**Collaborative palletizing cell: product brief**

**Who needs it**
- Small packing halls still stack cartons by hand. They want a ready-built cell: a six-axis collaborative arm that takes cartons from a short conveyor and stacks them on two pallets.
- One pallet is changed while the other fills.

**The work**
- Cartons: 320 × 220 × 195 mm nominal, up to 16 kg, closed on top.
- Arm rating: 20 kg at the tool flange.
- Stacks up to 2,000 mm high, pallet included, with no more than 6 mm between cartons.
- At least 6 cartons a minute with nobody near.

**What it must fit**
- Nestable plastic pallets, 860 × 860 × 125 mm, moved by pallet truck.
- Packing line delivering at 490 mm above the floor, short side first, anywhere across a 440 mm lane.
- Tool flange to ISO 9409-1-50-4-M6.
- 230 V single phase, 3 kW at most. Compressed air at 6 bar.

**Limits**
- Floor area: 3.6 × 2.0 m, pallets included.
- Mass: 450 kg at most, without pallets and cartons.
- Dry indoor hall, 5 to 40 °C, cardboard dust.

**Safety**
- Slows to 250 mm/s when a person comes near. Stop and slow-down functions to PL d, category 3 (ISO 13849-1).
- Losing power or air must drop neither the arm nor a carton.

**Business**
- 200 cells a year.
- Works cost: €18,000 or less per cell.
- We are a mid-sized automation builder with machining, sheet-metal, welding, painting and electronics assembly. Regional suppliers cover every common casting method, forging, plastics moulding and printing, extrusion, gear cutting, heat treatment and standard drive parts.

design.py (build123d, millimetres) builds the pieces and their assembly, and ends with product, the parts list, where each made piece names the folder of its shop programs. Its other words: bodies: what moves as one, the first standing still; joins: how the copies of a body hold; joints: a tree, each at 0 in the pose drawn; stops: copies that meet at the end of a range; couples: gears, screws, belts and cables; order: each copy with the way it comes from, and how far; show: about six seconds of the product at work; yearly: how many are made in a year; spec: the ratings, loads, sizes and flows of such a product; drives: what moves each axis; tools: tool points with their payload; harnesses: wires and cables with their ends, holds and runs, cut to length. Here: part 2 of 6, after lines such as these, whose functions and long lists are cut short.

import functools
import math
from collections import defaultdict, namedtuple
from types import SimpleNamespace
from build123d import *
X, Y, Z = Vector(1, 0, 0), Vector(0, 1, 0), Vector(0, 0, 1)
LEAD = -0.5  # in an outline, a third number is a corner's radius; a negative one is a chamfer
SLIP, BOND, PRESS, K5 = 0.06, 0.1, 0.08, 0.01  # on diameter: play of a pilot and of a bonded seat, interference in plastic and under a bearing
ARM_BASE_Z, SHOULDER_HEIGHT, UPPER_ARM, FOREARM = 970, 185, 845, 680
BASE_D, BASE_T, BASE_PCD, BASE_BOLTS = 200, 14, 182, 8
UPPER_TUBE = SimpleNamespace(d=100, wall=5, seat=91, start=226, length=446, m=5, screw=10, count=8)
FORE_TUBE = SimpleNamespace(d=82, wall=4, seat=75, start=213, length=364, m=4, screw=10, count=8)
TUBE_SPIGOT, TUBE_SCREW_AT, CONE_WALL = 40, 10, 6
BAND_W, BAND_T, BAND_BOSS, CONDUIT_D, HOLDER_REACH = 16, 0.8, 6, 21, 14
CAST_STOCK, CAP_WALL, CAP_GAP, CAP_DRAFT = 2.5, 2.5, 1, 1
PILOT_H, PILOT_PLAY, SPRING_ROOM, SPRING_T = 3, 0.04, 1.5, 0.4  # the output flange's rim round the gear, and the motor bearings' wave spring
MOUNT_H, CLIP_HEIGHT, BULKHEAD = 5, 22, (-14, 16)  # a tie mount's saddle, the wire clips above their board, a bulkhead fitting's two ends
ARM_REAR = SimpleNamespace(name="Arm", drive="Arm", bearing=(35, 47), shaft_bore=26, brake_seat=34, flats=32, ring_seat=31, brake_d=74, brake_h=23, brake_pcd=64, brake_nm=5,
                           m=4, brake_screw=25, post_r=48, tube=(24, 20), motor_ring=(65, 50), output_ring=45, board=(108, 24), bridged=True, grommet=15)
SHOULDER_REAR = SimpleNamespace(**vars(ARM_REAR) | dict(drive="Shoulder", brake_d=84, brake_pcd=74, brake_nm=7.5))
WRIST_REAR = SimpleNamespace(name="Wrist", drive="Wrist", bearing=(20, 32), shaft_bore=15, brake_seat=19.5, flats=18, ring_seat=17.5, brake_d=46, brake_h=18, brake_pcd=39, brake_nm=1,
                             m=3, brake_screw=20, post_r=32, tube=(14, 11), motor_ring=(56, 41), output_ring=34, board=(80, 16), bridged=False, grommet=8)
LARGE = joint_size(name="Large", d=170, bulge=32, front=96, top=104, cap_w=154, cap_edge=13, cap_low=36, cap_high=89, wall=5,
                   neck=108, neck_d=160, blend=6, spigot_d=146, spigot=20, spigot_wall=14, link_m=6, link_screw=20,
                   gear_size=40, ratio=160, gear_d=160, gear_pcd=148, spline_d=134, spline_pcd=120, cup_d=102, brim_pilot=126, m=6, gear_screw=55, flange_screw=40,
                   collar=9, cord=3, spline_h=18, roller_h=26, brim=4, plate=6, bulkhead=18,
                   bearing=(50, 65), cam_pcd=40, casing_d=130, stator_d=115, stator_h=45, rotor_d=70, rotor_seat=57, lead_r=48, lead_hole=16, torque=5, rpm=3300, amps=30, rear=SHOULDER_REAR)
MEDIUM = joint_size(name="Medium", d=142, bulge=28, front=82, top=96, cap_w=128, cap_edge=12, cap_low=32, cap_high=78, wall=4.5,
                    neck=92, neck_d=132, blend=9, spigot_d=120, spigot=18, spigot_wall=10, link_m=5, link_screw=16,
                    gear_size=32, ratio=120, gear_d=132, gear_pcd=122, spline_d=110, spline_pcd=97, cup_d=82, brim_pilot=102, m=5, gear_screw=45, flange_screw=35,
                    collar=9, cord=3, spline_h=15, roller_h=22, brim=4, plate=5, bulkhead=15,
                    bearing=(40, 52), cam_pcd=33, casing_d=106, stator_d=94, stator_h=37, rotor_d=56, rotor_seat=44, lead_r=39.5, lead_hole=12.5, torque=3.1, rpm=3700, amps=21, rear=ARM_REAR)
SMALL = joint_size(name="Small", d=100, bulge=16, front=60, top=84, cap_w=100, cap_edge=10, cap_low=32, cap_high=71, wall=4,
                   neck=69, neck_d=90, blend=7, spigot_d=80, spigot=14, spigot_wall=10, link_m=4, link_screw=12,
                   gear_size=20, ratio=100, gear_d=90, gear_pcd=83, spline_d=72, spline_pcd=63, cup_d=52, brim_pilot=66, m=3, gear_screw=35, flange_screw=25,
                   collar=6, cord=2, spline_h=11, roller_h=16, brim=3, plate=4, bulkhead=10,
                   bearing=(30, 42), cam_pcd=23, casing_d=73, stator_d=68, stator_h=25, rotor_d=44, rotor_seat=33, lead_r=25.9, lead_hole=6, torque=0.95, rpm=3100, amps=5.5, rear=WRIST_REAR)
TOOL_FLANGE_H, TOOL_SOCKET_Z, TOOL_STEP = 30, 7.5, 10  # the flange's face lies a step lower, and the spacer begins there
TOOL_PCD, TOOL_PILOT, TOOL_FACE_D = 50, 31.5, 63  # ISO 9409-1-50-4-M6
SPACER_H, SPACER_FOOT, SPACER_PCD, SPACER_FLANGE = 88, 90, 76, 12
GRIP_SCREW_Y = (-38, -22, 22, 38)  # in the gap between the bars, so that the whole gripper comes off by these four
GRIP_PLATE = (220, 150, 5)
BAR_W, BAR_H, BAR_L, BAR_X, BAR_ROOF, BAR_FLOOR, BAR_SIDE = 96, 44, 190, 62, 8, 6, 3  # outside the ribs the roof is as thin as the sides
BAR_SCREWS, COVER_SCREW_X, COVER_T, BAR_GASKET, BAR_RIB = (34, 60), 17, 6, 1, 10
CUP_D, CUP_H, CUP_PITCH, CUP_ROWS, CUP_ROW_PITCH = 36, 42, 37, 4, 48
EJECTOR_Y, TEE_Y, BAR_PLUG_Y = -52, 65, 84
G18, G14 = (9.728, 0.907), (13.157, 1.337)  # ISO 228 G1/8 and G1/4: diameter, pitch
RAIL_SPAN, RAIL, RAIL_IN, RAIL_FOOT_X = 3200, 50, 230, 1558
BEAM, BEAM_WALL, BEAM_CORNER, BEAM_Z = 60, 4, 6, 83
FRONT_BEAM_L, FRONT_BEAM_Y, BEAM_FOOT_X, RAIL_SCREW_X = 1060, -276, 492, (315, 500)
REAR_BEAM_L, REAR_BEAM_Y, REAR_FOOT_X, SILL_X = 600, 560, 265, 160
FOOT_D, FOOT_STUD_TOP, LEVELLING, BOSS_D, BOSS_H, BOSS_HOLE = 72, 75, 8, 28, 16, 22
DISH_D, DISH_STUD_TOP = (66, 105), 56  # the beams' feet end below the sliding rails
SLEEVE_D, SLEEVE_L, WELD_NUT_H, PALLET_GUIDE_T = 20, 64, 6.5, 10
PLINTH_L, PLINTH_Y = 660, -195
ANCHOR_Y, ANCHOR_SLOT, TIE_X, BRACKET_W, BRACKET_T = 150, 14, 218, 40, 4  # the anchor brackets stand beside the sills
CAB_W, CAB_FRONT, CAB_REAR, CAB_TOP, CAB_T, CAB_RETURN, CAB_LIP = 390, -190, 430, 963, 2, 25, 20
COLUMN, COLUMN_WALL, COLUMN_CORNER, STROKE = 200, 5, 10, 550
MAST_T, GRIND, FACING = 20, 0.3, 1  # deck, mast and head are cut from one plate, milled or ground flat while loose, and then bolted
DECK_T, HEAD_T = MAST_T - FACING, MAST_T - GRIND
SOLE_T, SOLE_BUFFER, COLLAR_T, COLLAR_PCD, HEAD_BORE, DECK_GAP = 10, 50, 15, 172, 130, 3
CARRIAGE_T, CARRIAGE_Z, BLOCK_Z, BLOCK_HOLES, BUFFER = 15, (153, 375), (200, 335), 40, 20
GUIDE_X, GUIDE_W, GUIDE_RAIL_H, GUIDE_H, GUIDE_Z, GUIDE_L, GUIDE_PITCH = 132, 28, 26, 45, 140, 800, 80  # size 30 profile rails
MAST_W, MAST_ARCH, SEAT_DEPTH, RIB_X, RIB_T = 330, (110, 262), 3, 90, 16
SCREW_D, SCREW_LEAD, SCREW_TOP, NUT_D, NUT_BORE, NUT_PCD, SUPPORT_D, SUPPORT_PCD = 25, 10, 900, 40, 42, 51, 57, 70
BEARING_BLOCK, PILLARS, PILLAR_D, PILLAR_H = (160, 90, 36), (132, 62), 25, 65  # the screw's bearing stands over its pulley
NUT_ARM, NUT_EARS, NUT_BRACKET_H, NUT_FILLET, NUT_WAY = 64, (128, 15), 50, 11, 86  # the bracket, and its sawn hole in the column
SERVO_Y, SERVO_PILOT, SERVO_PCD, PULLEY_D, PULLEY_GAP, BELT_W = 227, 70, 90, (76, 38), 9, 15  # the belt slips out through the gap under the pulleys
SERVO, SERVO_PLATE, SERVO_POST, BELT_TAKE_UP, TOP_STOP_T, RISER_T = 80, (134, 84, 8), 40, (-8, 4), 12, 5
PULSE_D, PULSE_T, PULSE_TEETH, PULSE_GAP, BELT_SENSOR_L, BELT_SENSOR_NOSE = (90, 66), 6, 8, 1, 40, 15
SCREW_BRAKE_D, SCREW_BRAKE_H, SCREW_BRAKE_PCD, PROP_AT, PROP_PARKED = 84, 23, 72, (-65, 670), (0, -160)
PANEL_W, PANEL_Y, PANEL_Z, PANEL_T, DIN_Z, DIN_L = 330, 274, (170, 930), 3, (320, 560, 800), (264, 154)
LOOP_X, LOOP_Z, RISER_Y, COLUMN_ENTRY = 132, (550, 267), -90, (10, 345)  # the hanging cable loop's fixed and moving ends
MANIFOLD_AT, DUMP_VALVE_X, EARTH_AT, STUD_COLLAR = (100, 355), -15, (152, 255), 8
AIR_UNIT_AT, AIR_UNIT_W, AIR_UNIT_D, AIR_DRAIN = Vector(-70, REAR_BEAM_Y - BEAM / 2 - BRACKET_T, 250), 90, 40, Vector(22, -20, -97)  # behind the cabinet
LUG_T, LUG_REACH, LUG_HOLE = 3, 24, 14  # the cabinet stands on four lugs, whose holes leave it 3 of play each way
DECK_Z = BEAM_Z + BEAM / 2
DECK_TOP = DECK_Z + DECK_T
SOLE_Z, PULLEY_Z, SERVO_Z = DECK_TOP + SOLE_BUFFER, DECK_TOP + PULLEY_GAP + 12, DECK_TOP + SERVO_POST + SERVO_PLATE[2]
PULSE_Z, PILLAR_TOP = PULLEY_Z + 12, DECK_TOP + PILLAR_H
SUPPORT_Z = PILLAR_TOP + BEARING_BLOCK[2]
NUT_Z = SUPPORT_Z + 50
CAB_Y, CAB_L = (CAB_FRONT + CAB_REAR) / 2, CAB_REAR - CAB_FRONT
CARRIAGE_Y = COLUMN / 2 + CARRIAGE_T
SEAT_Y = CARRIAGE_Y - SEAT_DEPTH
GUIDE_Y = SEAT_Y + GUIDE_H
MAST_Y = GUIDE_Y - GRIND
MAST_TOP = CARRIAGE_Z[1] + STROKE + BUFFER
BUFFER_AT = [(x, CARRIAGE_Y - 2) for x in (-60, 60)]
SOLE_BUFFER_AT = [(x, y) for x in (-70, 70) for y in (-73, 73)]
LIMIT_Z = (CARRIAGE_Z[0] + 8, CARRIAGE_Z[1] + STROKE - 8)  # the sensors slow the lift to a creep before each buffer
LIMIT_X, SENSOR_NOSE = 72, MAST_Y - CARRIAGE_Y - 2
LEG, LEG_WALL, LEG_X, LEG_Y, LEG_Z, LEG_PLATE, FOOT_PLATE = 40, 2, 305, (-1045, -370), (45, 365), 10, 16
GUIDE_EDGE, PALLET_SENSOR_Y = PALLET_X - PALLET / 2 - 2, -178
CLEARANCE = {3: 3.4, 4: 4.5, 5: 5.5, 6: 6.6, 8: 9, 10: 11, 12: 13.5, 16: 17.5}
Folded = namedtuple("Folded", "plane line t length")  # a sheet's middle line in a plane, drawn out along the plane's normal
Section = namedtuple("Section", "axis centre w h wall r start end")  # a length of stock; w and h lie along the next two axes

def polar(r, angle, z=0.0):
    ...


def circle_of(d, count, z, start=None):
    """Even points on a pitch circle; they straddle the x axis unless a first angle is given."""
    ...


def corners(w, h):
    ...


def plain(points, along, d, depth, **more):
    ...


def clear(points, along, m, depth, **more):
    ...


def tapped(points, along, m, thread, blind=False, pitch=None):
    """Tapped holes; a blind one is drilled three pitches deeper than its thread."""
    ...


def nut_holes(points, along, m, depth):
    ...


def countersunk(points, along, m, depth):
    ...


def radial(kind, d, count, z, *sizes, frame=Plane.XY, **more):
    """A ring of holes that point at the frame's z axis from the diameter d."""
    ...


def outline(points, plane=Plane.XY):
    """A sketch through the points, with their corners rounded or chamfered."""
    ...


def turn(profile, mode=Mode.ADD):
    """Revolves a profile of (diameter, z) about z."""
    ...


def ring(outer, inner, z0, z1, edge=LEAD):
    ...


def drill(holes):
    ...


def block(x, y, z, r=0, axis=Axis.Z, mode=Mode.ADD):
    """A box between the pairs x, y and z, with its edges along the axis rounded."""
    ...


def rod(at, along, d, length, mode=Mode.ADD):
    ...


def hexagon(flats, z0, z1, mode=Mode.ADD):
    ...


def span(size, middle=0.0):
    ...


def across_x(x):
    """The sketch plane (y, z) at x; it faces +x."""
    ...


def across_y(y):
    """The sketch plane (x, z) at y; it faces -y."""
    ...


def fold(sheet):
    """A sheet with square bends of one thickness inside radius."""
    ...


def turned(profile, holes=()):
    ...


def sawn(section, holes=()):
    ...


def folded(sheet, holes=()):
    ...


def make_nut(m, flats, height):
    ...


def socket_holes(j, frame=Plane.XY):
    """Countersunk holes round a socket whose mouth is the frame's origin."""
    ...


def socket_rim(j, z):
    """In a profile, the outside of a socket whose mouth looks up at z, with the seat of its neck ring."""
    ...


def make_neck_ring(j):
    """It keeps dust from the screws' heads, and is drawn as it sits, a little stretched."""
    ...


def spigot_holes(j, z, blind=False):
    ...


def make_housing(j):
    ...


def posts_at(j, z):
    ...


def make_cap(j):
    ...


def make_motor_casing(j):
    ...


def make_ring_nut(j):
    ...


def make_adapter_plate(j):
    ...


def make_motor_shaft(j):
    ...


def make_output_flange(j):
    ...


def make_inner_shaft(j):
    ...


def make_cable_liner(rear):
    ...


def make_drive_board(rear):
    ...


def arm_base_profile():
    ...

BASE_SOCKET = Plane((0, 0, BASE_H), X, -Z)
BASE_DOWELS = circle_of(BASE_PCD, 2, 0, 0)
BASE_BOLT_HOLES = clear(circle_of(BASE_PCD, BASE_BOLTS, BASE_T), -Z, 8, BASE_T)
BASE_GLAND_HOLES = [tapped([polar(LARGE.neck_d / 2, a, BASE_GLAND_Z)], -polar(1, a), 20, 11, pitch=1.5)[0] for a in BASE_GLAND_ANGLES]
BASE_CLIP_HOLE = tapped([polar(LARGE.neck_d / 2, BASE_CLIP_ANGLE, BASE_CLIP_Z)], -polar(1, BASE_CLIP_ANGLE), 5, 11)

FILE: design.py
ARM_BASE_HOLES = BASE_BOLT_HOLES + plain([p + Z * BASE_T for p in BASE_DOWELS], -Z, 8.03, BASE_T, reamed=True) + socket_holes(LARGE, BASE_SOCKET) + BASE_GLAND_HOLES + BASE_CLIP_HOLE


def make_arm_base():
    return turned(arm_base_profile(), ARM_BASE_HOLES)


def make_bulkhead(nose, bore):
    with BuildPart() as fitting:
        turn([(0, BULKHEAD[0]), (20, BULKHEAD[0]), (20, 0), (nose, 0), (nose, BULKHEAD[1], LEAD), (0, BULKHEAD[1])])
        hexagon(24, 0, 6)
        if bore:
            rod(Z * BULKHEAD[0], Z, bore, 40, Mode.SUBTRACT)
    return fitting.part


LinkEnd = namedtuple("LinkEnd", "joint tube length socket")  # it flares from a joint at z = 0 down to its tube
SHOULDER_END = LinkEnd(LARGE, UPPER_TUBE, UPPER_TUBE.start - LARGE.neck, False)
ELBOW_END = LinkEnd(MEDIUM, UPPER_TUBE, UPPER_ARM - MEDIUM.neck - UPPER_TUBE.start - UPPER_TUBE.length, False)
FOREARM_END = LinkEnd(MEDIUM, FORE_TUBE, FORE_TUBE.start + MEDIUM.z_shoulder, True)
WRIST_END = LinkEnd(SMALL, FORE_TUBE, FOREARM - SMALL.neck - FORE_TUBE.start - FORE_TUBE.length, False)


def link_end_profile(end):
    j, tube, length = end.joint, end.tube, end.length
    wide, narrow, sweep = (j.spigot + 12 if end.socket else 0.14 * length), 0.8 * length, 0.6 * length
    tip, bore = length + TUBE_SPIGOT, tube.seat - 2 * CONE_WALL
    flare = [(j.neck_d, 0, LEAD), (j.neck_d, wide, sweep), (tube.d, narrow, 1.5 * sweep), (tube.d, length), (tube.seat - BOND, length), (tube.seat - BOND, tip, -1), (bore, tip)]
    if end.socket:
        mouth = j.spigot_d - 2 * CAST_STOCK
        return [(j.neck_d, j.ring_w), *flare[1:], (bore, narrow + 8, 20), (mouth, wide + 3, 20), (mouth, j.spigot + 1), (j.spigot_d, j.spigot + 1), (j.spigot_d, 0, LEAD),
                (j.ring_seat, 0, LEAD), (j.ring_seat, j.ring_w)]
    mouth = max(j.spigot_d - 2 * j.spigot_wall, bore)
    taper = (narrow - wide) / (j.neck_d - tube.d)
    inside = [(d, narrow - taper * (d + 2 * CONE_WALL - tube.d), 20) for d in (bore, mouth)] if mouth > bore else []
    return flare + inside + [(mouth, -j.spigot), (j.spigot_d - SLIP, -j.spigot, -1), (j.spigot_d - SLIP, 0)]


def link_end_holes(end):
    tube = end.tube
    return (radial(tapped, tube.seat, tube.count, end.length + TUBE_SCREW_AT, tube.m, CONE_WALL + 1)
            + (socket_holes(end.joint) if end.socket else spigot_holes(end.joint, -end.joint.spigot / 2)))


def make_link_end(end):
    return turned(link_end_profile(end), link_end_holes(end))


def link_tube_profile(tube):
    bore, depth = tube.d - 2 * tube.wall, TUBE_SPIGOT + 1
    return [(tube.seat, 0, LEAD), (tube.d, 0), (tube.d, tube.length), (tube.seat, tube.length, LEAD),
            (tube.seat, tube.length - depth), (bore, tube.length - depth - 1), (bore, depth + 1), (tube.seat, depth)]


def link_tube_holes(tube):
    return [h for z in (TUBE_SCREW_AT, tube.length - TUBE_SCREW_AT) for h in radial(countersunk, tube.d, tube.count, z, tube.m, tube.wall + 1)]


def make_link_tube(tube):
    return turned(link_tube_profile(tube), link_tube_holes(tube))


def make_band_clamp(tube, bosses=(0,)):
    """A worm-drive band with a tapped boss at each of these angles."""
    with BuildPart() as clamp:
        rod((0, 0, -BAND_W / 2), Z, tube.d + 2 * BAND_T, BAND_W)
        rod(polar(tube.d / 2 + 4, 35) - polar(10, 125), polar(1, 125), 9, 20)  # the worm's housing, and its head
        rod(polar(tube.d / 2 + 4, 35), polar(1, 125), 7, 15)
        for angle in bosses:
            rod((0, 0, 0), polar(1, angle), 12, tube.d / 2 + BAND_T + BAND_BOSS)
            rod(polar(tube.d / 2 + BAND_T, angle), polar(1, angle), 5, BAND_BOSS, Mode.SUBTRACT)
        rod((0, 0, -BAND_W / 2), Z, tube.d, BAND_W, Mode.SUBTRACT)
    return clamp.part


def make_conduit_holder():
    """A ring round z on a stud that points to -x."""
    with BuildPart() as holder:
        rod((0, 0, -BAND_W / 2), Z, 2 * HOLDER_REACH - 1, BAND_W)
        block((-HOLDER_REACH, 0), span(14), span(BAND_W))
        rod((-HOLDER_REACH, 0, 0), -X, 5, BAND_BOSS - 1)
        rod((0, 0, -BAND_W / 2), Z, CONDUIT_D, BAND_W, Mode.SUBTRACT)
    return holder.part


# ---------------------------------------------------------------- tool flange and gripper; z = 0 is the flange's step
TOOL_SOCKET = Plane((0, 0, TOOL_FLANGE_H), X, -Z)
TOOL_FLOOR = TOOL_FLANGE_H - SMALL.spigot - 1
TOOL_DOWEL = polar(TOOL_PCD / 2, 0, -TOOL_STEP)
TOOL_PLUG_HOLE = tapped([(0, SMALL.neck_d / 2, TOOL_SOCKET_Z)], -Y, 8, (SMALL.neck_d - TOOL_PILOT) / 2 + 1, pitch=1)
TOOL_FLANGE_PROFILE = [(TOOL_PILOT, -TOOL_STEP, LEAD), (TOOL_FACE_D, -TOOL_STEP, LEAD), (TOOL_FACE_D, 0, 1), (SMALL.neck_d, 0, -2), *socket_rim(SMALL, TOOL_FLANGE_H), (SMALL.spigot_d, TOOL_FLANGE_H, LEAD), (SMALL.spigot_d, TOOL_FLOOR), (TOOL_PILOT, TOOL_FLOOR, -1)]
TOOL_FLANGE_HOLES = tapped(circle_of(TOOL_PCD, 4, -TOOL_STEP), Z, 6, 14, blind=True) + plain([TOOL_DOWEL], Z, 6, TOOL_STEP + TOOL_FLOOR, reamed=True) + socket_holes(SMALL, TOOL_SOCKET) + TOOL_PLUG_HOLE


def make_tool_flange():
    return turned(TOOL_FLANGE_PROFILE, TOOL_FLANGE_HOLES)


TOOL_SPACER_PROFILE = [(22, -SPACER_H, LEAD), (SPACER_FOOT, -SPACER_H, LEAD), (SPACER_FOOT, SPACER_FLANGE - SPACER_H, -1), (TOOL_FACE_D + 1, SPACER_FLANGE - SPACER_H, 1),
                       (TOOL_FACE_D + 1, -TOOL_STEP, LEAD), (TOOL_PILOT - SLIP, -TOOL_STEP), (TOOL_PILOT - SLIP, 3 - TOOL_STEP, LEAD), (22, 3 - TOOL_STEP, LEAD)]
SPACER_BOLT_HOLES = clear(circle_of(TOOL_PCD, 4, -SPACER_H), Z, 6, SPACER_H - TOOL_STEP, recess=(11, SPACER_H - 40))
TOOL_SPACER_HOLES = (SPACER_BOLT_HOLES + tapped([(0, y, -SPACER_H) for y in GRIP_SCREW_Y[::3]], Z, 6, SPACER_FLANGE)
                     + tapped([(0, y, -SPACER_H) for y in GRIP_SCREW_Y[1:3]], Z, 6, 14, blind=True))
GRIP_DOWEL_HOLES = plain(circle_of(SPACER_PCD, 2, -SPACER_H, 0), Z, 6, SPACER_FLANGE, reamed=True)
SPACER_DOWEL_HOLES = GRIP_DOWEL_HOLES + plain([TOOL_DOWEL], -Z, 6.1, 8, blind=True)


def make_tool_spacer():
    return turned(TOOL_SPACER_PROFILE, TOOL_SPACER_HOLES + SPACER_DOWEL_HOLES)


BAR_TOP = -SPACER_H - GRIP_PLATE[2]
PLATE_SPACER_HOLES = countersunk([(0, y, BAR_TOP) for y in GRIP_SCREW_Y], Z, 6, GRIP_PLATE[2])
PLATE_DOWEL_HOLES = plain([h.at for h in GRIP_DOWEL_HOLES], -Z, 6.1, GRIP_PLATE[2])
PLATE_BAR_HOLES = clear([(side * BAR_X + u, v, -SPACER_H) for side in (-1, 1) for u, v in corners(*BAR_SCREWS)], -Z, 5, GRIP_PLATE[2])
TEE_HOLES = tapped([(0, side * TEE_Y, -SPACER_H) for side in (-1, 1)], -Z, 5, GRIP_PLATE[2])


def make_gripper_plate():
    length, width, t = GRIP_PLATE
    with BuildPart() as plate:
        with BuildSketch(Plane.XY.offset(BAR_TOP)):
            RectangleRounded(length, width, 10)
            with Locations(*corners(2 * BAR_X, 2 * EJECTOR_Y)):
                Circle(13, mode=Mode.SUBTRACT)
        extrude(amount=t)
        drill(PLATE_SPACER_HOLES + PLATE_DOWEL_HOLES + PLATE_BAR_HOLES + TEE_HOLES)
    return plate.part


BAR_OUTSIDE = [(-BAR_W / 2, -BAR_H, 2), (BAR_W / 2, -BAR_H, 2), (BAR_W / 2, 0, 2), (-BAR_W / 2, 0, 2)]
CHAMBER_X, RIB_TIP = BAR_W / 2 - BAR_SIDE, -(BAR_H + BAR_RIB) / 2
BAR_RIBS = [(side * COVER_SCREW_X + u * BAR_RIB / 2, z, r) for side, first, last in ((1, BAR_SIDE, BAR_ROOF), (-1, BAR_ROOF, BAR_SIDE))
            for u, z, r in ((1, -first, 1), (1, RIB_TIP, 3), (-1, RIB_TIP, 3), (-1, -last, 1))]  # they take the covers' screws and the plate's; the ports lie in the thick roof between them
BAR_CHAMBER = [(-CHAMBER_X, BAR_FLOOR - BAR_H, 1), (CHAMBER_X, BAR_FLOOR - BAR_H, 1), (CHAMBER_X, -BAR_SIDE, 1), *BAR_RIBS, (-CHAMBER_X, -BAR_SIDE, 1)]
CUP_HOLES = tapped([(u * CUP_PITCH, (k - (CUP_ROWS - 1) / 2) * CUP_ROW_PITCH, -BAR_H) for u in (-1, 0, 1) for k in range(CUP_ROWS)], Z, G18[0], BAR_FLOOR + 0.5, pitch=G18[1])
COVER_SCREW_AT = [(side * COVER_SCREW_X, -BAR_H / 2) for side in (-1, 1)]
GAUGE_PORT = tapped([(0, BAR_PLUG_Y, 0)], -Z, G18[0], BAR_ROOF, pitch=G18[1])
VACUUM_BAR_HOLES = (CUP_HOLES + tapped([(0, EJECTOR_Y, 0)], -Z, G14[0], BAR_ROOF, pitch=G14[1]) + tapped([(0, -EJECTOR_Y, 0)], -Z, G18[0], BAR_ROOF, pitch=G18[1])
                    + tapped(corners(*BAR_SCREWS), -Z, 5, 13, blind=True) + GAUGE_PORT
                    + [h for side in (-1, 1) for h in tapped([(x, side * BAR_L / 2, z) for x, z in COVER_SCREW_AT], Y * -side, 4, 11, blind=True)])


def make_vacuum_bar():
    with BuildPart() as bar:
        extrude(outline(BAR_OUTSIDE, Plane.XZ), BAR_L / 2, both=True)
        extrude(outline(BAR_CHAMBER, Plane.XZ), BAR_L / 2, both=True, mode=Mode.SUBTRACT)
        drill(VACUUM_BAR_HOLES)
    return bar.part


def make_bar_cover():
    with BuildPart() as cover:
        extrude(outline(BAR_OUTSIDE), COVER_T)
        drill(BAR_COVER_HOLES)
    return cover.part


BAR_COVER_HOLES = clear([(u, v, COVER_T) for u, v in COVER_SCREW_AT], -Z, 4, COVER_T)


def make_bar_gasket():
    with BuildPart() as gasket:
        extrude(outline(BAR_OUTSIDE), BAR_GASKET)
        extrude(outline(BAR_CHAMBER), BAR_GASKET, mode=Mode.SUBTRACT)
        drill(clear(COVER_SCREW_AT, Z, 4, BAR_GASKET))
    return gasket.part


def make_suction_cup():
    """A bellows cup of two and a half folds on a G1/8 stem."""
    folds = [(18, -10), (CUP_D - 2, -16), (22, -21), (CUP_D - 1, -27), (22, -33), (CUP_D, -CUP_H)]
    with BuildPart() as cup:
        turn([(0, 7), (G18[0], 7), (G18[0], 0), (14, 0), (14, -5), (18, -5), *folds, *[(d - 3, z) for d, z in folds[::-1]], (0, -10)])
        hexagon(15, -5, 0)
        rod((0, 0, -10), Z, 4, 17, Mode.SUBTRACT)
    return cup.part


def make_ejector():
    """Vacuum port below, behind a non-return valve that air on the top port lifts; push-in air inlet toward +x, silencer toward -x."""
    with BuildPart() as ejector:
        rod((0, 0, -7), Z, G14[0], 7)
        hexagon(17, 0, 10)
        block((-14, 16), span(16), (10, 28), 3, Axis.X)
        rod((-24, 0, 19), X, 13, 48)
        rod((0, 0, 28), Z, 9, 8)
        rod((0, 0, 28), Z, 2.5, 8, Mode.SUBTRACT)
        rod((0, 0, -7), Z, 6, 26, Mode.SUBTRACT)
        rod((-24, 0, 19), X, 4, 48, Mode.SUBTRACT)
    return ejector.part


def make_port_plug():
    with BuildPart() as plug:
        turn([(0, -7), (G18[0], -7), (G18[0], 0), (14, 0), (14, 3, LEAD), (0, 3)])
        hexagon(5, -2, 3, Mode.SUBTRACT)
    return plug.part


def make_vacuum_switch():
    with BuildPart() as switch:
        turn([(0, -7), (G18[0], -7), (G18[0], 0), (14, 0), (14, 8), (16, 8), (16, 30, -2), (0, 30)])
        hexagon(15, 0, 8)
    return switch.part


VALVE_PLATE_T, VALVE_SCREW_AT = 5, [(0, -21), (0, 21)]
VALVE_INLET, VALVE_OUTLETS = Vector(-34, 0, 15), [Vector(34, side * 6, 15) for side in (-1, 1)]  # the outlets: to suck, and to release
VALVE_PLATE_HOLES = tapped([(y, x, VALVE_PLATE_T) for x, y in VALVE_SCREW_AT], -Z, 3, VALVE_PLATE_T) + clear(posts_at(SMALL, VALVE_PLATE_T), -Z, 3, VALVE_PLATE_T)


def make_valve_plate():
    """A three-armed plate under the J6 cap's screws."""
    with BuildPart() as plate:
        with BuildSketch() as star:
            Circle(26)
            with PolarLocations(WRIST_REAR.post_r / 2, 3):
                SlotCenterToCenter(WRIST_REAR.post_r, 12)
            fillet([v for v in star.vertices() if abs(math.hypot(v.X, v.Y) - 26) < 0.01], 3)
        extrude(amount=VALVE_PLATE_T)
        drill(VALVE_PLATE_HOLES)
    return plate.part


def make_valve_body():
    with BuildPart() as valve:
        block(span(30), span(50), (0, 4), 4)
        block(span(44), span(24), (4, 26), 2)
        for at, along, d, bore in ((VALVE_INLET, X, 13, 4), (VALVE_OUTLETS[0], -X, 11, 4), (VALVE_OUTLETS[1], -X, 9, 2.5)):
            rod(at, along, d, 14)
            rod(at, along, bore, 34, Mode.SUBTRACT)
        rod((0, -10, VALVE_INLET.Z), Y, 8, 20, Mode.SUBTRACT)  # the spool's bore
        drill(clear(VALVE_SCREW_AT, Z, 3, 4))
    return valve.part


def make_valve_coil():
    with BuildPart() as coil:
        block(span(48), span(32), (26, 56), 4)
        block((-22, 16), span(30), (56, 90), 4)
    return coil.part


def make_tee_fitting(tube):
    """A push-in distributor for tubes of this diameter, on a blind M5 stud: inlet on top, outlets to both sides."""
    with BuildPart() as tee:
        turn([(0, -5), (5, -5), (5, 0), (tube + 7, 0), (tube + 7, 36, -1), (0, 36)])
        rod((-17, 0, 19), X, tube + 6, 34)
        rod((-17, 0, 19), X, tube - 1.5, 34, Mode.SUBTRACT)
        rod((0, 0, 19), Z, tube - 2, 17, Mode.SUBTRACT)
    return tee.part


def make_tool_socket():
    return turned([(0, -12), (8, -12), (8, 0), (11, 0), (11, 3), (8, 3), (8, 8), (0, 8)])


# ---------------------------------------------------------------- the arm's made pieces, each in its size
def make_large_housing():
    return make_housing(LARGE)


def make_large_neck_ring():
    return make_neck_ring(LARGE)


def make_large_motor_casing():
    return make_motor_casing(LARGE)


def make_large_adapter_plate():
    return make_adapter_plate(LARGE)


def make_large_ring_nut():
    return make_ring_nut(LARGE)


def make_large_cap():
    return make_cap(LARGE)


def make_large_output_flange():
    return make_output_flange(LARGE)


def make_large_inner_shaft():
    return make_inner_shaft(LARGE)


def make_large_motor_shaft():
    return make_motor_shaft(LARGE)


def make_arm_cable_liner():
    return make_cable_liner(ARM_REAR)


def make_shoulder_drive_board():
    return make_drive_board(SHOULDER_REAR)


def make_arm_drive_board():
    return make_drive_board(ARM_REAR)


def make_shoulder_link_end():
    return make_link_end(SHOULDER_END)


def make_elbow_link_end():
    return make_link_end(ELBOW_END)


def make_upper_arm_tube():
    return make_link_tube(UPPER_TUBE)


def make_medium_housing():
    return make_housing(MEDIUM)


def make_medium_neck_ring():
    return make_neck_ring(MEDIUM)


def make_medium_motor_casing():
    return make_motor_casing(MEDIUM)


def make_medium_adapter_plate():
    return make_adapter_plate(MEDIUM)


def make_medium_ring_nut():
    return make_ring_nut(MEDIUM)


def make_medium_cap():
    return make_cap(MEDIUM)


def make_medium_output_flange():
    return make_output_flange(MEDIUM)


def make_medium_inner_shaft():
    return make_inner_shaft(MEDIUM)


def make_medium_motor_shaft():
    return make_motor_shaft(MEDIUM)


def make_forearm_link_end():
    return make_link_end(FOREARM_END)


def make_wrist_link_end():
    return make_link_end(WRIST_END)


def make_forearm_tube():
    return make_link_tube(FORE_TUBE)


def make_small_housing():
    return make_housing(SMALL)


def make_small_neck_ring():
    return make_neck_ring(SMALL)


def make_small_motor_casing():
    return make_motor_casing(SMALL)


def make_small_adapter_plate():
    return make_adapter_plate(SMALL)


def make_small_ring_nut():
    return make_ring_nut(SMALL)


def make_small_cap():
    return make_cap(SMALL)


def make_small_output_flange():
    return make_output_flange(SMALL)


def make_small_inner_shaft():
    return make_inner_shaft(SMALL)


def make_small_motor_shaft():
    return make_motor_shaft(SMALL)


def make_wrist_cable_liner():
    return make_cable_liner(WRIST_REAR)


def make_wrist_drive_board():
    return make_drive_board(WRIST_REAR)


# ---------------------------------------------------------------- base frame and floor rails; a tube's origin lies on its axis
DECK_BOLT_Y = (-150, 30, 390)
FRONT_BEAM = Section("X", (0, 0, 0), BEAM, BEAM, BEAM_WALL, BEAM_CORNER, *span(FRONT_BEAM_L))
FRONT_BEAM_HOLES = (clear([(side * x, BEAM / 2, 0) for side in (-1, 1) for x in RAIL_SCREW_X], -Y, 8, BEAM_WALL)
                    + nut_holes([(side * TIE_X, y, BEAM / 2) for side in (-1, 1) for y in (-12, 12)], -Z, 8, BEAM_WALL)
                    + plain([(x, 0, -BEAM / 2) for x in (-BEAM_FOOT_X, 0, BEAM_FOOT_X)], Z, BOSS_HOLE, BEAM_WALL))
REAR_BEAM = FRONT_BEAM._replace(start=-REAR_BEAM_L / 2, end=REAR_BEAM_L / 2)
AIR_NUT_HOLES = nut_holes([(x, 0, BEAM / 2) for x in span(50, AIR_UNIT_AT.X)], -Z, 8, BEAM_WALL)
REAR_BEAM_HOLES = plain([(side * REAR_FOOT_X, 0, -BEAM / 2) for side in (-1, 1)], Z, BOSS_HOLE, BEAM_WALL) + AIR_NUT_HOLES
SILL = Section("Y", (0, 0, 0), BEAM, BEAM, BEAM_WALL, BEAM_CORNER, FRONT_BEAM_Y + BEAM / 2, REAR_BEAM_Y - BEAM / 2)
SILL_HOLES = plain([(0, y, BEAM / 2) for y in DECK_BOLT_Y], -Z, SLEEVE_D + 0.25, BEAM)
SILL_NUT_HOLES = nut_holes([(0, y, BEAM / 2) for y in (CAB_FRONT - LUG_REACH, CAB_REAR + LUG_REACH)], -Z, 8, BEAM_WALL)
ANCHOR_NUT_HOLES = {side: nut_holes([(side * BEAM / 2, ANCHOR_Y, z) for z in (-12, 12)], X * -side, 8, BEAM_WALL) for side in (-1, 1)}
PLINTH = Section("X", (0, 0, 0), RAIL, RAIL, BEAM_WALL, BEAM_CORNER, *span(PLINTH_L - 6))
SLEEVE_PROFILE, SLEEVE_HOLES = ring(SLEEVE_D, 0, -SLEEVE_L, 0, -1.5), tapped([(0, 0, 0)], -Z, 10, 28, blind=True)
FLOOR_RAIL = Section("X", (0, 0, 0), RAIL, RAIL, BEAM_WALL, BEAM_CORNER, RAIL_IN, RAIL_SPAN / 2 - 3)
FLOOR_RAIL_HOLES = plain([(RAIL_FOOT_X, 0, -RAIL / 2)], Z, BOSS_HOLE, BEAM_WALL)
FOOT_BOSS_PROFILE = [(0, -BOSS_H), (BOSS_D, -BOSS_H, LEAD), (BOSS_D, 0), (BOSS_HOLE - 0.3, 0), (BOSS_HOLE - 0.3, BEAM_WALL - 1, LEAD), (0, BEAM_WALL - 1)]
FOOT_BOSS_HOLES = tapped([(0, 0, BEAM_WALL - 1)], -Z, 16, BOSS_H + BEAM_WALL - 1)
ANCHOR = Folded(across_x(-BRACKET_W / 2), [(-BRACKET_T / 2, DECK_Z - 1), (-BRACKET_T / 2, BRACKET_T / 2), (-110, BRACKET_T / 2)], BRACKET_T, BRACKET_W)
TIE_BOLT_Y = LEG_Y[1] - FRONT_BEAM_Y
TIE_PLATE_HOLES = clear([(0, TIE_BOLT_Y, BRACKET_T)], -Z, 8, BRACKET_T)


def make_front_beam():
    return sawn(FRONT_BEAM, FRONT_BEAM_HOLES)


def make_rear_beam():
    return sawn(REAR_BEAM, REAR_BEAM_HOLES)


def make_sill():
    return sawn(SILL, SILL_HOLES + SILL_NUT_HOLES + ANCHOR_NUT_HOLES[-1] + ANCHOR_NUT_HOLES[1])


def make_plinth():
    """It ties the sills together under the cabinet's front, and closes the base between the pallets."""
    return sawn(PLINTH)


def make_sill_sleeve():
    """Welded into both walls of a sill, it takes a screw of the deck without loading the tube's walls."""
    return turned(SLEEVE_PROFILE, SLEEVE_HOLES)


PALLET_SENSOR = (32, 20, 12)
PALLET_SENSOR_X = GUIDE_EDGE - 8 - PALLET_SENSOR[0] / 2
PALLET_GUIDE_HOLES = tapped([(PALLET_SENSOR_X + u, PALLET_SENSOR_Y, PALLET_GUIDE_T / 2) for u in (-10, 10)], -Z, 3, PALLET_GUIDE_T)

def make_pallet_guide():
    """It lies on both beams and sets a pallet sideways; its slanted rear end leads the pallet in"""
    rear = REAR_BEAM_Y + BEAM / 2
    points = [(-50, FRONT_BEAM_Y, 4), (0, FRONT_BEAM_Y, 4), (0, rear - 90, 100), (-63, rear + 99, 10), (-85, rear + 99, 10), (-85, rear - BEAM, 20), (-50, rear - 165, 20)]
    with BuildPart() as guide:
        extrude(outline([(GUIDE_EDGE + x, y, r) for x, y, r in points]), PALLET_GUIDE_T / 2, both=True)
        drill(PALLET_GUIDE_HOLES)
    return guide.part


def make_pallet_sensor():
    """It looks along x at the front foot of a pallet that is pushed home"""
    with BuildPart() as sensor:
        block(*map(span, PALLET_SENSOR[:2]), (-PALLET_SENSOR[2], 0), 2)
        drill(clear([(h.at.X - PALLET_SENSOR_X, 0, 0) for h in PALLET_GUIDE_HOLES], -Z, 3, PALLET_SENSOR[2]))
    return sensor.part


def make_floor_rail():
    return sawn(FLOOR_RAIL, FLOOR_RAIL_HOLES)


def make_foot_boss():
    return turned(FOOT_BOSS_PROFILE, FOOT_BOSS_HOLES)


def make_anchor_bracket():
    with BuildPart() as bracket:
        fold(ANCHOR)
        with BuildSketch(across_y(0)):  # the slots let the feet raise the beam
            with Locations(*[(0, BEAM_Z + z + LEVELLING / 2) for z in (-12, 12)]):
                SlotCenterToCenter(LEVELLING, CLEARANCE[8], rotation=90)
        extrude(amount=BRACKET_T, mode=Mode.SUBTRACT)
        with BuildSketch():  # slanted slots for the floor anchors
            with Locations((0, -50), (0, -85)):
                SlotCenterToCenter(ANCHOR_SLOT, CLEARANCE[12], rotation=45)
        extrude(amount=BRACKET_T, mode=Mode.SUBTRACT)
    return bracket.part


def make_tie_plate():
    with BuildPart() as plate:
        block(span(BRACKET_W), (TIE_BOLT_Y - LEG / 2, 26), (0, BRACKET_T), 3)
        drill(clear([(0, y, 0) for y in (-12, 12)], Z, 8, BRACKET_T) + TIE_PLATE_HOLES)
    return plate.part


def make_levelling_foot():
    with BuildPart() as foot:
        turn([(0, 0), (FOOT_D, 0, 2), (FOOT_D - 3, 11, 4), (FOOT_D - 22, 24, 6), (16, 26), (16, FOOT_STUD_TOP), (0, FOOT_STUD_TOP)])
        hexagon(19, 25, 31)
    return foot.part


def make_dish_foot(d):
    with BuildPart() as foot:
        turn([(0, 0), (d - 6, 0), (d - 6, 3), (d, 3), (d, 10, 3), (26, 17), (16, 17), (16, DISH_STUD_TOP), (0, DISH_STUD_TOP)])
        hexagon(19, 17, 25)
    return foot.part


def make_rail_plug():
    with BuildPart() as plug:
        block((0, 3), span(RAIL), span(RAIL), BEAM_CORNER, Axis.X)
        block((-12, 0), span(RAIL - 2 * BEAM_WALL), span(RAIL - 2 * BEAM_WALL), 3, Axis.X)
    return plug.part


# ---------------------------------------------------------------- lift, in the cell's frame
DECK_W, DECK_L = (size - 2 * (CAB_T + DECK_GAP) for size in (CAB_W, CAB_L))
MAST_MIDDLE, MAST_BACK = MAST_Y + MAST_T / 2, MAST_Y + MAST_T
DECK_BOLT_HOLES = clear([(side * SILL_X, y, DECK_TOP) for side in (-1, 1) for y in DECK_BOLT_Y], -Z, 10, DECK_T)
MAST_FOOT_HOLES = tapped([(side * x, MAST_MIDDLE, DECK_TOP) for side in (-1, 1) for x in (RIB_X, 120)], Z, 8, 18, blind=True)
RIB_FOOT_HOLES = tapped([(0, PANEL_Y - y, DECK_TOP) for y in (15, 40, 65)], Z, 8, 18, blind=True)
FOOT_SCREW_HOLES = clear([h.at - Z * DECK_T for h in MAST_FOOT_HOLES] + [(side * RIB_X, h.at.Y, DECK_Z) for side in (-1, 1) for h in RIB_FOOT_HOLES], Z, 8, DECK_T)
MAST_DOWELS = [Vector(side * 150, MAST_MIDDLE, DECK_TOP) for side in (-1, 1)]
PILLAR_HOLES = clear([(*p, DECK_Z) for p in corners(*PILLARS)], Z, 10, DECK_T)
SERVO_POST_HOLES = tapped([(u, SERVO_Y + v, DECK_TOP) for u, v in corners(108, 44)], -Z, 8, DECK_T)
RISER_HOLES = tapped([(LOOP_X + 4 + u, RISER_Y + 24, DECK_TOP) for u in (-14, 14)], -Z, 6, DECK_T)
MANIFOLD_HOLES = tapped([(MANIFOLD_AT[0], MANIFOLD_AT[1] + v, DECK_TOP) for v in (-29, 29)], -Z, 5, 10, blind=True)
DUMP_VALVE_HOLES = [h._replace(at=Vector(DUMP_VALVE_X, h.at.Y, DECK_TOP)) for h in MANIFOLD_HOLES]
SENSOR_FOOT_HOLES = tapped([(-94, y, DECK_TOP) for y in (-8, 8)], -Z, 5, 10, blind=True)
PARKING_HOLE = tapped([(*PROP_PARKED, DECK_TOP)], -Z, 16, DECK_T)
DECK_HOLES = (DECK_BOLT_HOLES + FOOT_SCREW_HOLES + PILLAR_HOLES + SERVO_POST_HOLES + RISER_HOLES + MANIFOLD_HOLES + DUMP_VALVE_HOLES + SENSOR_FOOT_HOLES + PARKING_HOLE
              + tapped([(*p, DECK_TOP) for p in SOLE_BUFFER_AT], -Z, 10, DECK_T) + plain(MAST_DOWELS, -Z, 8, DECK_T, reamed=True))


def make_deck_plate(stock=0.0):
    with BuildPart() as deck:
        block(span(DECK_W), span(DECK_L, CAB_Y), (DECK_Z, DECK_TOP + stock), 10)
        if not stock:
            drill(DECK_HOLES)
    return deck.part


PILLAR_PROFILE = ring(PILLAR_D, CLEARANCE[10], 0, PILLAR_H)
SUPPORT_HOLES = tapped(circle_of(SUPPORT_PCD, 4, SUPPORT_Z), -Z, 6, 16, blind=True)
SCREW_BRAKE_HOLES = clear(circle_of(SCREW_BRAKE_PCD, 3, -SCREW_BRAKE_H, 0), Z, 4, SCREW_BRAKE_H, recess=(7.5, 5))
BEARING_BLOCK_HOLES = (SUPPORT_HOLES + tapped([(*p, PILLAR_TOP) for p in corners(*PILLARS)], Z, 10, 20, blind=True)
                       + tapped(circle_of(SCREW_BRAKE_PCD, 3, PILLAR_TOP, 0), Z, 4, 9, blind=True))


def make_bearing_pillar():
    return turned(PILLAR_PROFILE)


def make_bearing_block():
    """It carries the screw's fixed bearing above and its brake below. Its screws have 0.5 of play each way in the deck, and are tightened with the nut run down."""
    with BuildPart() as seat:
        block(*map(span, BEARING_BLOCK[:2]), (PILLAR_TOP, SUPPORT_Z))
        rod(Z * PILLAR_TOP, Z, SUPPORT_D, BEARING_BLOCK[2], Mode.SUBTRACT)
        drill(BEARING_BLOCK_HOLES)
    return seat.part


def make_screw_brake():
    return turned(ring(SCREW_BRAKE_D, 30, -SCREW_BRAKE_H, 0) + [(30, -2.8), (64, -2.8), (64, -7.2), (30, -7.2)], SCREW_BRAKE_HOLES)


def make_screw_brake_disc():
    hub = PULSE_Z + PULSE_T - PILLAR_TOP
    with BuildPart() as rotor:
        turn([(0, hub), (28, hub), (28, -7), (62, -7), (62, -3), (28, -3), (28, 0), (0, 0)])
        keyed_bore(15, hub, 0, Mode.SUBTRACT)
    return rotor.part


PULSE_BORE = plain([(0, 0, 0)], Z, 15.1, PULSE_T)


def make_pulse_wheel(keyed=True):
    """It sits on the screw's key between brake hub and pulley, and the belt sensor counts its teeth."""
    tip, root = PULSE_D
    with BuildPart() as wheel:
        with BuildSketch():
            Circle(tip / 2)
            with PolarLocations(tip / 2, PULSE_TEETH, 180 / PULSE_TEETH):
                RectangleRounded(tip - root, 20, 3, mode=Mode.SUBTRACT)
        extrude(amount=PULSE_T)
        if keyed:
            keyed_bore(15, 0, PULSE_T, Mode.SUBTRACT, PULSE_BORE[0].d - 15)
    return wheel.part


BELT_SENSOR = Plane((-PULSE_D[0] / 2 - PULSE_GAP, 0, PULSE_Z + PULSE_T / 2), z_dir=-X)
BELT_SENSOR_HOLE = tapped([BELT_SENSOR.offset(BELT_SENSOR_NOSE).origin], -X, 12, LUG_T, pitch=1)
SENSOR_WEB_X = BELT_SENSOR_HOLE[0].at.X - LUG_T / 2
SENSOR_BRACKET = Folded(across_y(15), [(SENSOR_WEB_X, BELT_SENSOR.origin.Z + 12), (SENSOR_WEB_X, DECK_TOP + LUG_T / 2), (SENSOR_FOOT_HOLES[0].at.X - 9, DECK_TOP + LUG_T / 2)], LUG_T, 30)


def make_sensor_bracket():
    return folded(SENSOR_BRACKET, BELT_SENSOR_HOLE + clear([h.at for h in SENSOR_FOOT_HOLES], Z, 5, LUG_T))


SERVO_HOLES = tapped([p + Y * SERVO_Y for p in circle_of(SERVO_PCD, 4, SERVO_Z)], -Z, 6, SERVO_PLATE[2])


def make_servo_plate():
    """It stands on four spacers, and slides on its slots: forward to free the belt, back to tighten it."""
    (w, length, t), (forward, back) = SERVO_PLATE, BELT_TAKE_UP
    with BuildPart() as plate:
        with BuildSketch(Plane.XY.offset(SERVO_Z - t)):
            with Locations((0, SERVO_Y)):
                RectangleRounded(w, length, 6)
                Circle(SERVO_PILOT / 2 + 0.2, mode=Mode.SUBTRACT)
            with Locations(*[(h.at.X, h.at.Y - (forward + back) / 2) for h in SERVO_POST_HOLES]):
                SlotCenterToCenter(back - forward, CLEARANCE[8], rotation=90, mode=Mode.SUBTRACT)
        extrude(amount=t)
        drill(SERVO_HOLES)
    return plate.part


GUIDE_BOLT_Z = [GUIDE_PITCH * (k + 0.5) for k in range(GUIDE_L // GUIDE_PITCH)]
RAIL_SEATS = [span(GUIDE_W + 2, side * GUIDE_X) for side in (-1, 1)]
GUIDE_HOLES = tapped([(side * GUIDE_X, GUIDE_Y, GUIDE_Z + z) for side in (-1, 1) for z in GUIDE_BOLT_Z], Y, 8, MAST_BACK - GUIDE_Y)
RAIL_PIN_HOLES = plain([(GUIDE_X - GUIDE_W / 2 - 4, MAST_Y, GUIDE_Z + k * GUIDE_PITCH) for k in (1, 5, 9)], Y, 8, MAST_T, reamed=True)  # the right rail lies against these pins, and the left is set from it
RIB_SCREW_Z = [GUIDE_Z + 50 + 180 * k for k in range(5)]
RIB_SCREW_HOLES = clear([(side * RIB_X, MAST_Y, z) for side in (-1, 1) for z in RIB_SCREW_Z], Y, 8, MAST_T)
LIMIT_HOLES = tapped([(LIMIT_X, MAST_Y, z) for z in LIMIT_Z], Y, 12, MAST_T, pitch=1)
TOP_STOP_HOLES = tapped([(x, MAST_MIDDLE, MAST_TOP) for x in (-30, 30)], -Z, 8, 16, blind=True)
MAST_HOLES = (GUIDE_HOLES + RAIL_PIN_HOLES + RIB_SCREW_HOLES + LIMIT_HOLES + TOP_STOP_HOLES + MAST_FOOT_HOLES
              + tapped([(PROP_AT[0], MAST_Y, PROP_AT[1])], Y, 16, MAST_T) + plain(MAST_DOWELS, Z, 8.03, 14, reamed=True, blind=True))


def make_mast_plate(stock=0.0):
    """To change the belt, raise the column, take the front panel off, move the M16 screw from the deck to the mast, and set the carriage down on it.

    The servo's screws and pulley are then reached through the arch."""
    faces, (width, height) = (MAST_Y, MAST_BACK), MAST_ARCH
    with BuildPart() as mast:
        block(span(MAST_W), faces, (DECK_TOP - stock, MAST_TOP))
        block(span(width), faces, span(2 * height, DECK_TOP), 12, Axis.Y, Mode.SUBTRACT)
        if not stock:
            for seat in RAIL_SEATS:
                block(seat, (MAST_Y, GUIDE_Y), (DECK_TOP, MAST_TOP), mode=Mode.SUBTRACT)
            drill(MAST_HOLES)
    return mast.part


PANEL_SCREW_Z = (180, 402, 655, 918)
RIB_HOLES = tapped([(0, PANEL_Y, z) for z in PANEL_SCREW_Z], -Y, 6, 12, blind=True)
MAST_RIB_HOLES = RIB_HOLES + RIB_FOOT_HOLES + tapped([(0, MAST_BACK, z) for z in RIB_SCREW_Z], Y, 8, 18, blind=True)


def make_mast_rib(stock=0.0):
    """Its front edge and its foot are ground square; they draw the mast straight and stand it upright on the deck."""
    with BuildPart() as rib:
        block(span(RIB_T), (MAST_BACK - stock, PANEL_Y), (DECK_TOP - stock, MAST_TOP))
        if not stock:
            drill(MAST_RIB_HOLES)
    return rib.part


STOP_PLATE_HOLES = tapped([(*p, MAST_TOP) for p in BUFFER_AT], Z, 6, TOP_STOP_T) + countersunk([h.at + Z * TOP_STOP_T for h in TOP_STOP_HOLES], -Z, 8, TOP_STOP_T)


def make_top_stop():
    """Its heel bears on the ribs when the carriage runs into the buffers."""
    with BuildPart() as stop:
        block(span(2 * RIB_X + RIB_T), (COLUMN / 2 + 3, MAST_BACK + 45), (MAST_TOP, MAST_TOP + TOP_STOP_T), 4)
        drill(STOP_PLATE_HOLES)
    return stop.part


HEAD_Z = ARM_BASE_Z - HEAD_T
COLUMN_TUBE = Section("Z", (0, 0, 0), COLUMN, COLUMN, COLUMN_WALL, COLUMN_CORNER, SOLE_Z + SOLE_T, HEAD_Z - COLLAR_T)
COLUMN_HOLES = plain([(COLUMN / 2, *COLUMN_ENTRY)], -X, 25, COLUMN_WALL) + plain([(0, COLUMN / 2, NUT_Z + NUT_BRACKET_H / 2)], -Y, NUT_WAY, COLUMN_WALL)
HEAD_HOLES = tapped(circle_of(BASE_PCD, BASE_BOLTS, ARM_BASE_Z), -Z, 8, HEAD_T) + plain([p + Z * ARM_BASE_Z for p in BASE_DOWELS], -Z, 8, HEAD_T, reamed=True)
NUT_BOLTS = [polar(NUT_PCD / 2, 22.5 + side + a) for side in (0, 180) for a in (-45, 0, 45)]  # DIN 69051-5, turned so that the heads pass those of the support
NUT_HOLES = tapped([p + Z * NUT_Z for p in NUT_BOLTS], Z, 6, 15, blind=True)
EAR_HOLES = clear([(u, SEAT_Y + NUT_EARS[1], NUT_Z + NUT_BRACKET_H / 2 + v) for u, v in corners(NUT_EARS[0] - 20, 30)], -Y, 8, NUT_EARS[1])
EAR_THREADS = tapped([h.at - Y * NUT_EARS[1] for h in EAR_HOLES], -Y, 8, CARRIAGE_T - SEAT_DEPTH)
NUT_SEAT = (span(NUT_EARS[0] + 12), span(NUT_BRACKET_H + 12, NUT_Z + NUT_BRACKET_H / 2), 6)  # x, z and corner radius of the bracket's seat
HEAD_SCREW_HOLES = countersunk(circle_of(COLLAR_PCD, 4, ARM_BASE_Z), -Z, 10, HEAD_T)
COLLAR_HOLES = tapped(circle_of(COLLAR_PCD, 4, HEAD_Z), -Z, 10, COLLAR_T)
BLOCK_W, CARRIAGE_W = 60, MAST_W + 4
BLOCK_SEATS = [(-CARRIAGE_W / 2, BLOCK_W / 2 + 2 - GUIDE_X), (GUIDE_X - BLOCK_W / 2, CARRIAGE_W / 2)]  # the right blocks lie against their seat's edge
BLOCKS_AT = [(side * GUIDE_X, z) for side in (-1, 1) for z in BLOCK_Z]
CARRIAGE_HOLES = clear([(x + u, COLUMN / 2, z + v) for x, z in BLOCKS_AT for u, v in corners(BLOCK_HOLES, BLOCK_HOLES)], Y, 8, CARRIAGE_T)
CARRIAGE_CLIP_HOLE = tapped([(LOOP_X, COLUMN / 2, LOOP_Z[1])], Y, 5, CARRIAGE_T)


def make_column_tube():
    return sawn(COLUMN_TUBE, COLUMN_HOLES)


def make_column_grommet():
    return turned([(18, -COLUMN_WALL - 1, -1), (25.3, -COLUMN_WALL - 1, -1), (25.3, 0), (30, 0), (30, 3), (18, 3, -1)])


def make_column_head(stock=0.0):
    """It is bedded on the collar in steel-filled epoxy before its screws are tightened, so that it stays flat."""
    with BuildPart() as head:
        block(span(COLUMN), span(COLUMN), (HEAD_Z, ARM_BASE_Z + stock), COLUMN_CORNER)
        rod(Z * HEAD_Z, Z, HEAD_BORE, MAST_T, Mode.SUBTRACT)
        if not stock:
            drill(HEAD_HOLES + HEAD_SCREW_HOLES)
    return head.part


def make_column_collar():
    """It is welded onto the tube's upper end, and the seam is dressed flush."""
    with BuildPart() as collar:
        block(span(COLUMN), span(COLUMN), (COLUMN_TUBE.end, HEAD_Z), COLUMN_CORNER)
        rod(Z * HEAD_Z, -Z, HEAD_BORE, COLLAR_T, Mode.SUBTRACT)
        drill(COLLAR_HOLES)
    return collar.part


def make_column_sole():
    """A frame that comes down round the bearing block onto the buffers."""
    with BuildPart() as sole:
        block(span(COLUMN), span(COLUMN), (SOLE_Z, SOLE_Z + SOLE_T), COLUMN_CORNER)
        block(*(span(size + 12) for size in BEARING_BLOCK[:2]), (SOLE_Z, SOLE_Z + SOLE_T), 5, mode=Mode.SUBTRACT)
    return sole.part


def nut_bracket_outline(more=0.0):
    arm, ear, seat = NUT_ARM / 2 + more, NUT_EARS[0] / 2 + more, SEAT_Y - more
    half = [(arm, -arm - 2, 10), (arm, seat, NUT_FILLET - more), (ear, seat, 1), (ear, SEAT_Y + NUT_EARS[1] + more, 1)]
    return outline(half + [(-x, y, r) for x, y, r in half[::-1]], Plane.XY.offset(NUT_Z))


def make_nut_bracket():
    """It reaches through the carriage into the column. Its ears and the nut's seat are milled in one set-up; the nut has play in its bore, and is not centred by it."""
    with BuildPart() as bracket:
        extrude(nut_bracket_outline(), NUT_BRACKET_H)
        rod(Z * NUT_Z, Z, NUT_BORE, NUT_BRACKET_H, Mode.SUBTRACT)
        drill(NUT_HOLES + EAR_HOLES)
    return bracket.part


def make_carriage_plate(machined=True):
    """The seats of the blocks and of the nut's bracket are milled after welding, with the column lying on its front. The window's upper edge rests on the bracket."""
    faces, (x, z, corner) = (COLUMN / 2, CARRIAGE_Y), NUT_SEAT
    with BuildPart() as carriage:
        block(span(CARRIAGE_W), faces, CARRIAGE_Z, 5, Axis.Y)
        block(span(NUT_ARM + 2 * NUT_FILLET + 4), faces, (NUT_Z - 2, NUT_Z + NUT_BRACKET_H), 4, Axis.Y, Mode.SUBTRACT)
        block(span(PULLEY_D[0] + 14), faces, (DECK_TOP, SOLE_Z), 5, Axis.Y, Mode.SUBTRACT)  # the belt passes here
        if machined:
            for seat in BLOCK_SEATS:
                block(seat, (SEAT_Y, CARRIAGE_Y), CARRIAGE_Z, mode=Mode.SUBTRACT)
            block(x, (SEAT_Y, CARRIAGE_Y), z, corner, Axis.Y, Mode.SUBTRACT)
            drill(CARRIAGE_HOLES + CARRIAGE_CLIP_HOLE + EAR_THREADS)
    return carriage.part


def guide_section(play=0.0):
    """The rail's waisted section; its foot lies on y = 0."""
    half = [(GUIDE_W / 2, 0), (GUIDE_W / 2, -8), (GUIDE_W / 2 - 4, -12), (GUIDE_W / 2 - 4, -16), (GUIDE_W / 2, -20), (GUIDE_W / 2, -GUIDE_RAIL_H - play)]
    return [(x + play, y) for x, y in half] + [(-x - play, y) for x, y in half[::-1]]


def make_guide_rail():
    with BuildPart() as rail:
        extrude(outline(guide_section()), GUIDE_L)
        drill(clear([(0, -GUIDE_RAIL_H, z) for z in GUIDE_BOLT_Z], Y, 8, GUIDE_RAIL_H, recess=(14, 12)))
    return rail.part


GUIDE_BLOCK_THREADS = tapped([(u, -GUIDE_H, v) for u, v in corners(BLOCK_HOLES, BLOCK_HOLES)], Y, 8, 12, blind=True)


def make_guide_block():
    with BuildPart() as runner:
        block(span(BLOCK_W), (-GUIDE_H, -6), span(70))
        block(span(BLOCK_W - 2), (1 - GUIDE_H, -6), span(97))
        extrude(outline(guide_section(0.03)), 50, both=True, mode=Mode.SUBTRACT)
        drill(GUIDE_BLOCK_THREADS)
    return runner.part


def keyed_bore(d, z0, z1, mode, play=0.0):
    """A round seat with a parallel key along +x."""
    rod((0, 0, z0), Z, d + play, z1 - z0, mode)
    block((0, d / 2 + 2 + play), span((5 if d <= 17 else 6) + play), (z0, z1), mode=mode)


def make_ball_screw():
    with BuildPart() as screw:
        turn([(0, PILLAR_TOP), (20, PILLAR_TOP), (20, SUPPORT_Z + 22), (SCREW_D, SUPPORT_Z + 22), (SCREW_D, SCREW_TOP, -2), (0, SCREW_TOP)])
        keyed_bore(15, PULLEY_Z - 12, PILLAR_TOP, Mode.ADD)
    return screw.part


def make_ball_nut():
    return turned([(SCREW_D + 0.1, -12), (62, -12, LEAD), (62, 0), (NUT_D - SLIP, 0), (NUT_D - SLIP, 60, -1), (SCREW_D + 0.1, 60)], clear(NUT_BOLTS, -Z, 6, 12))


def make_screw_support():
    with BuildPart() as support:
        block(span(68), span(68), (0, 21), 6)
        rod((0, 0, 0), -Z, SUPPORT_D - PILOT_PLAY, 24)
        turn([(0, -24), (30.1, -24), (30.1, -14.05), (40.1, -14.05), (40.1, 14.05), (30.1, 14.05), (30.1, 21), (0, 21)], Mode.SUBTRACT)
        drill(clear(circle_of(SUPPORT_PCD, 4, 0), Z, 6, 21))
    return support.part


def make_support_inner_rings():
    return turned([(20, -25), (30, -25), (30, -14), (40, -14), (40, 14), (30, 14), (30, 22), (20, 22)])


def make_screw_locknut():
    return make_nut(20, 30, 10)


def make_pulley(d, bore):
    with BuildPart() as pulley:
        face, hub = BELT_W / 2 + 1, bore + 12
        turn([(0, -12), (hub, -12), (hub, -face - 1.5), (d + 6, -face - 1.5), (d + 6, -face), (d, -face), (d, face), (d + 6, face), (d + 6, face + 1.5), (hub, face + 1.5), (hub, 12), (0, 12)])
        keyed_bore(bore, -12, 12, Mode.SUBTRACT)
    return pulley.part


def loop_round(wheels, more, plane=Plane.XY):
    """The outline of a taut band round wheels (u, v, radius), listed anticlockwise; one that runs on the band's back has a negative radius."""
    with BuildSketch(plane) as band:
        tangents = []
        for a, b in zip(wheels, [*wheels[1:], wheels[0]]):
            run = Vector(b[0] - a[0], b[1] - a[1])
            out = polar(1, math.degrees(math.atan2(run.Y, run.X) - math.acos((a[2] - b[2]) / run.length)))
            tangents += [tuple(Vector(w[:2]) + out * (w[2] + more))[:2] for w in (a, b)]
        with BuildLine():
            for k in range(0, len(tangents), 2):
                straight = Line(tangents[k], tangents[k + 1])
                TangentArc(tangents[k + 1], tangents[(k + 2) % len(tangents)], tangent=straight % 1)
        make_face()
    return band.sketch


def make_lift_belt():
    wheels = [(0, 0, PULLEY_D[0] / 2), (0, SERVO_Y, PULLEY_D[1] / 2)]
    with BuildPart() as belt:
        extrude(loop_round(wheels, 2.5), BELT_W / 2, both=True)
        extrude(loop_round(wheels, 0), BELT_W / 2, both=True, mode=Mode.SUBTRACT)
    return belt.part


def make_servo_body():
    with BuildPart() as servo:
        block(span(SERVO), span(SERVO), (0, 10), 6)
        extrude(outline([(p.X, p.Y, -25) for p in circle_of(SERVO * math.sqrt(2), 4, 0)]), 150)
        rod((0, 0, -3), Z, SERVO_PILOT, 178)
        rod((0, 0, -3), Z, 19.1, 40, Mode.SUBTRACT)
        drill(clear(circle_of(SERVO_PCD, 4, 0), Z, 6, 10))
    return servo.part


def make_servo_shaft():
    with BuildPart() as shaft:
        rod((0, 0, 36.9), -Z, 19, 36.9 + SERVO_Z - PULLEY_Z)
        keyed_bore(19, *span(24, PULLEY_Z - SERVO_Z), Mode.ADD)
    return shaft.part


def make_rubber_buffer():
    return turned([(0, -7), (6, -7), (6, 0), (BUFFER, 0), (BUFFER, BUFFER, 2), (0, BUFFER)])


def make_sole_buffer():
    return turned([(0, -16), (10, -16), (10, 0), (SOLE_BUFFER, 0), (SOLE_BUFFER, SOLE_BUFFER, 3), (0, SOLE_BUFFER)])


def make_barrel_sensor(length, nose):
    """An M12 barrel whose face is at z = 0, with its lock nut."""
    with BuildPart() as sensor:
        rod((0, 0, 0), Z, 12, length)
        hexagon(17, nose - 4, nose)
    return sensor.part


RISER = Folded(across_x(LOOP_X - 21), [(RISER_Y + 40, DECK_TOP + RISER_T / 2), (RISER_Y - RISER_T / 2, DECK_TOP + RISER_T / 2), (RISER_Y - RISER_T / 2, LOOP_Z[0] + 20)], RISER_T, 50)
RISER_CLIP_HOLE = tapped([(LOOP_X, RISER_Y, LOOP_Z[0])], -Y, 5, RISER_T)


def make_cable_riser():
    with BuildPart() as riser:
        fold(RISER)
        drill(clear([h.at for h in RISER_HOLES], Z, 6, RISER_T) + RISER_CLIP_HOLE)
    return riser.part


# ---------------------------------------------------------------- cabinet; an end's outer face is y = 0 and a side's middle is x = 0
END_X = (CAB_W - CAB_T) / 2
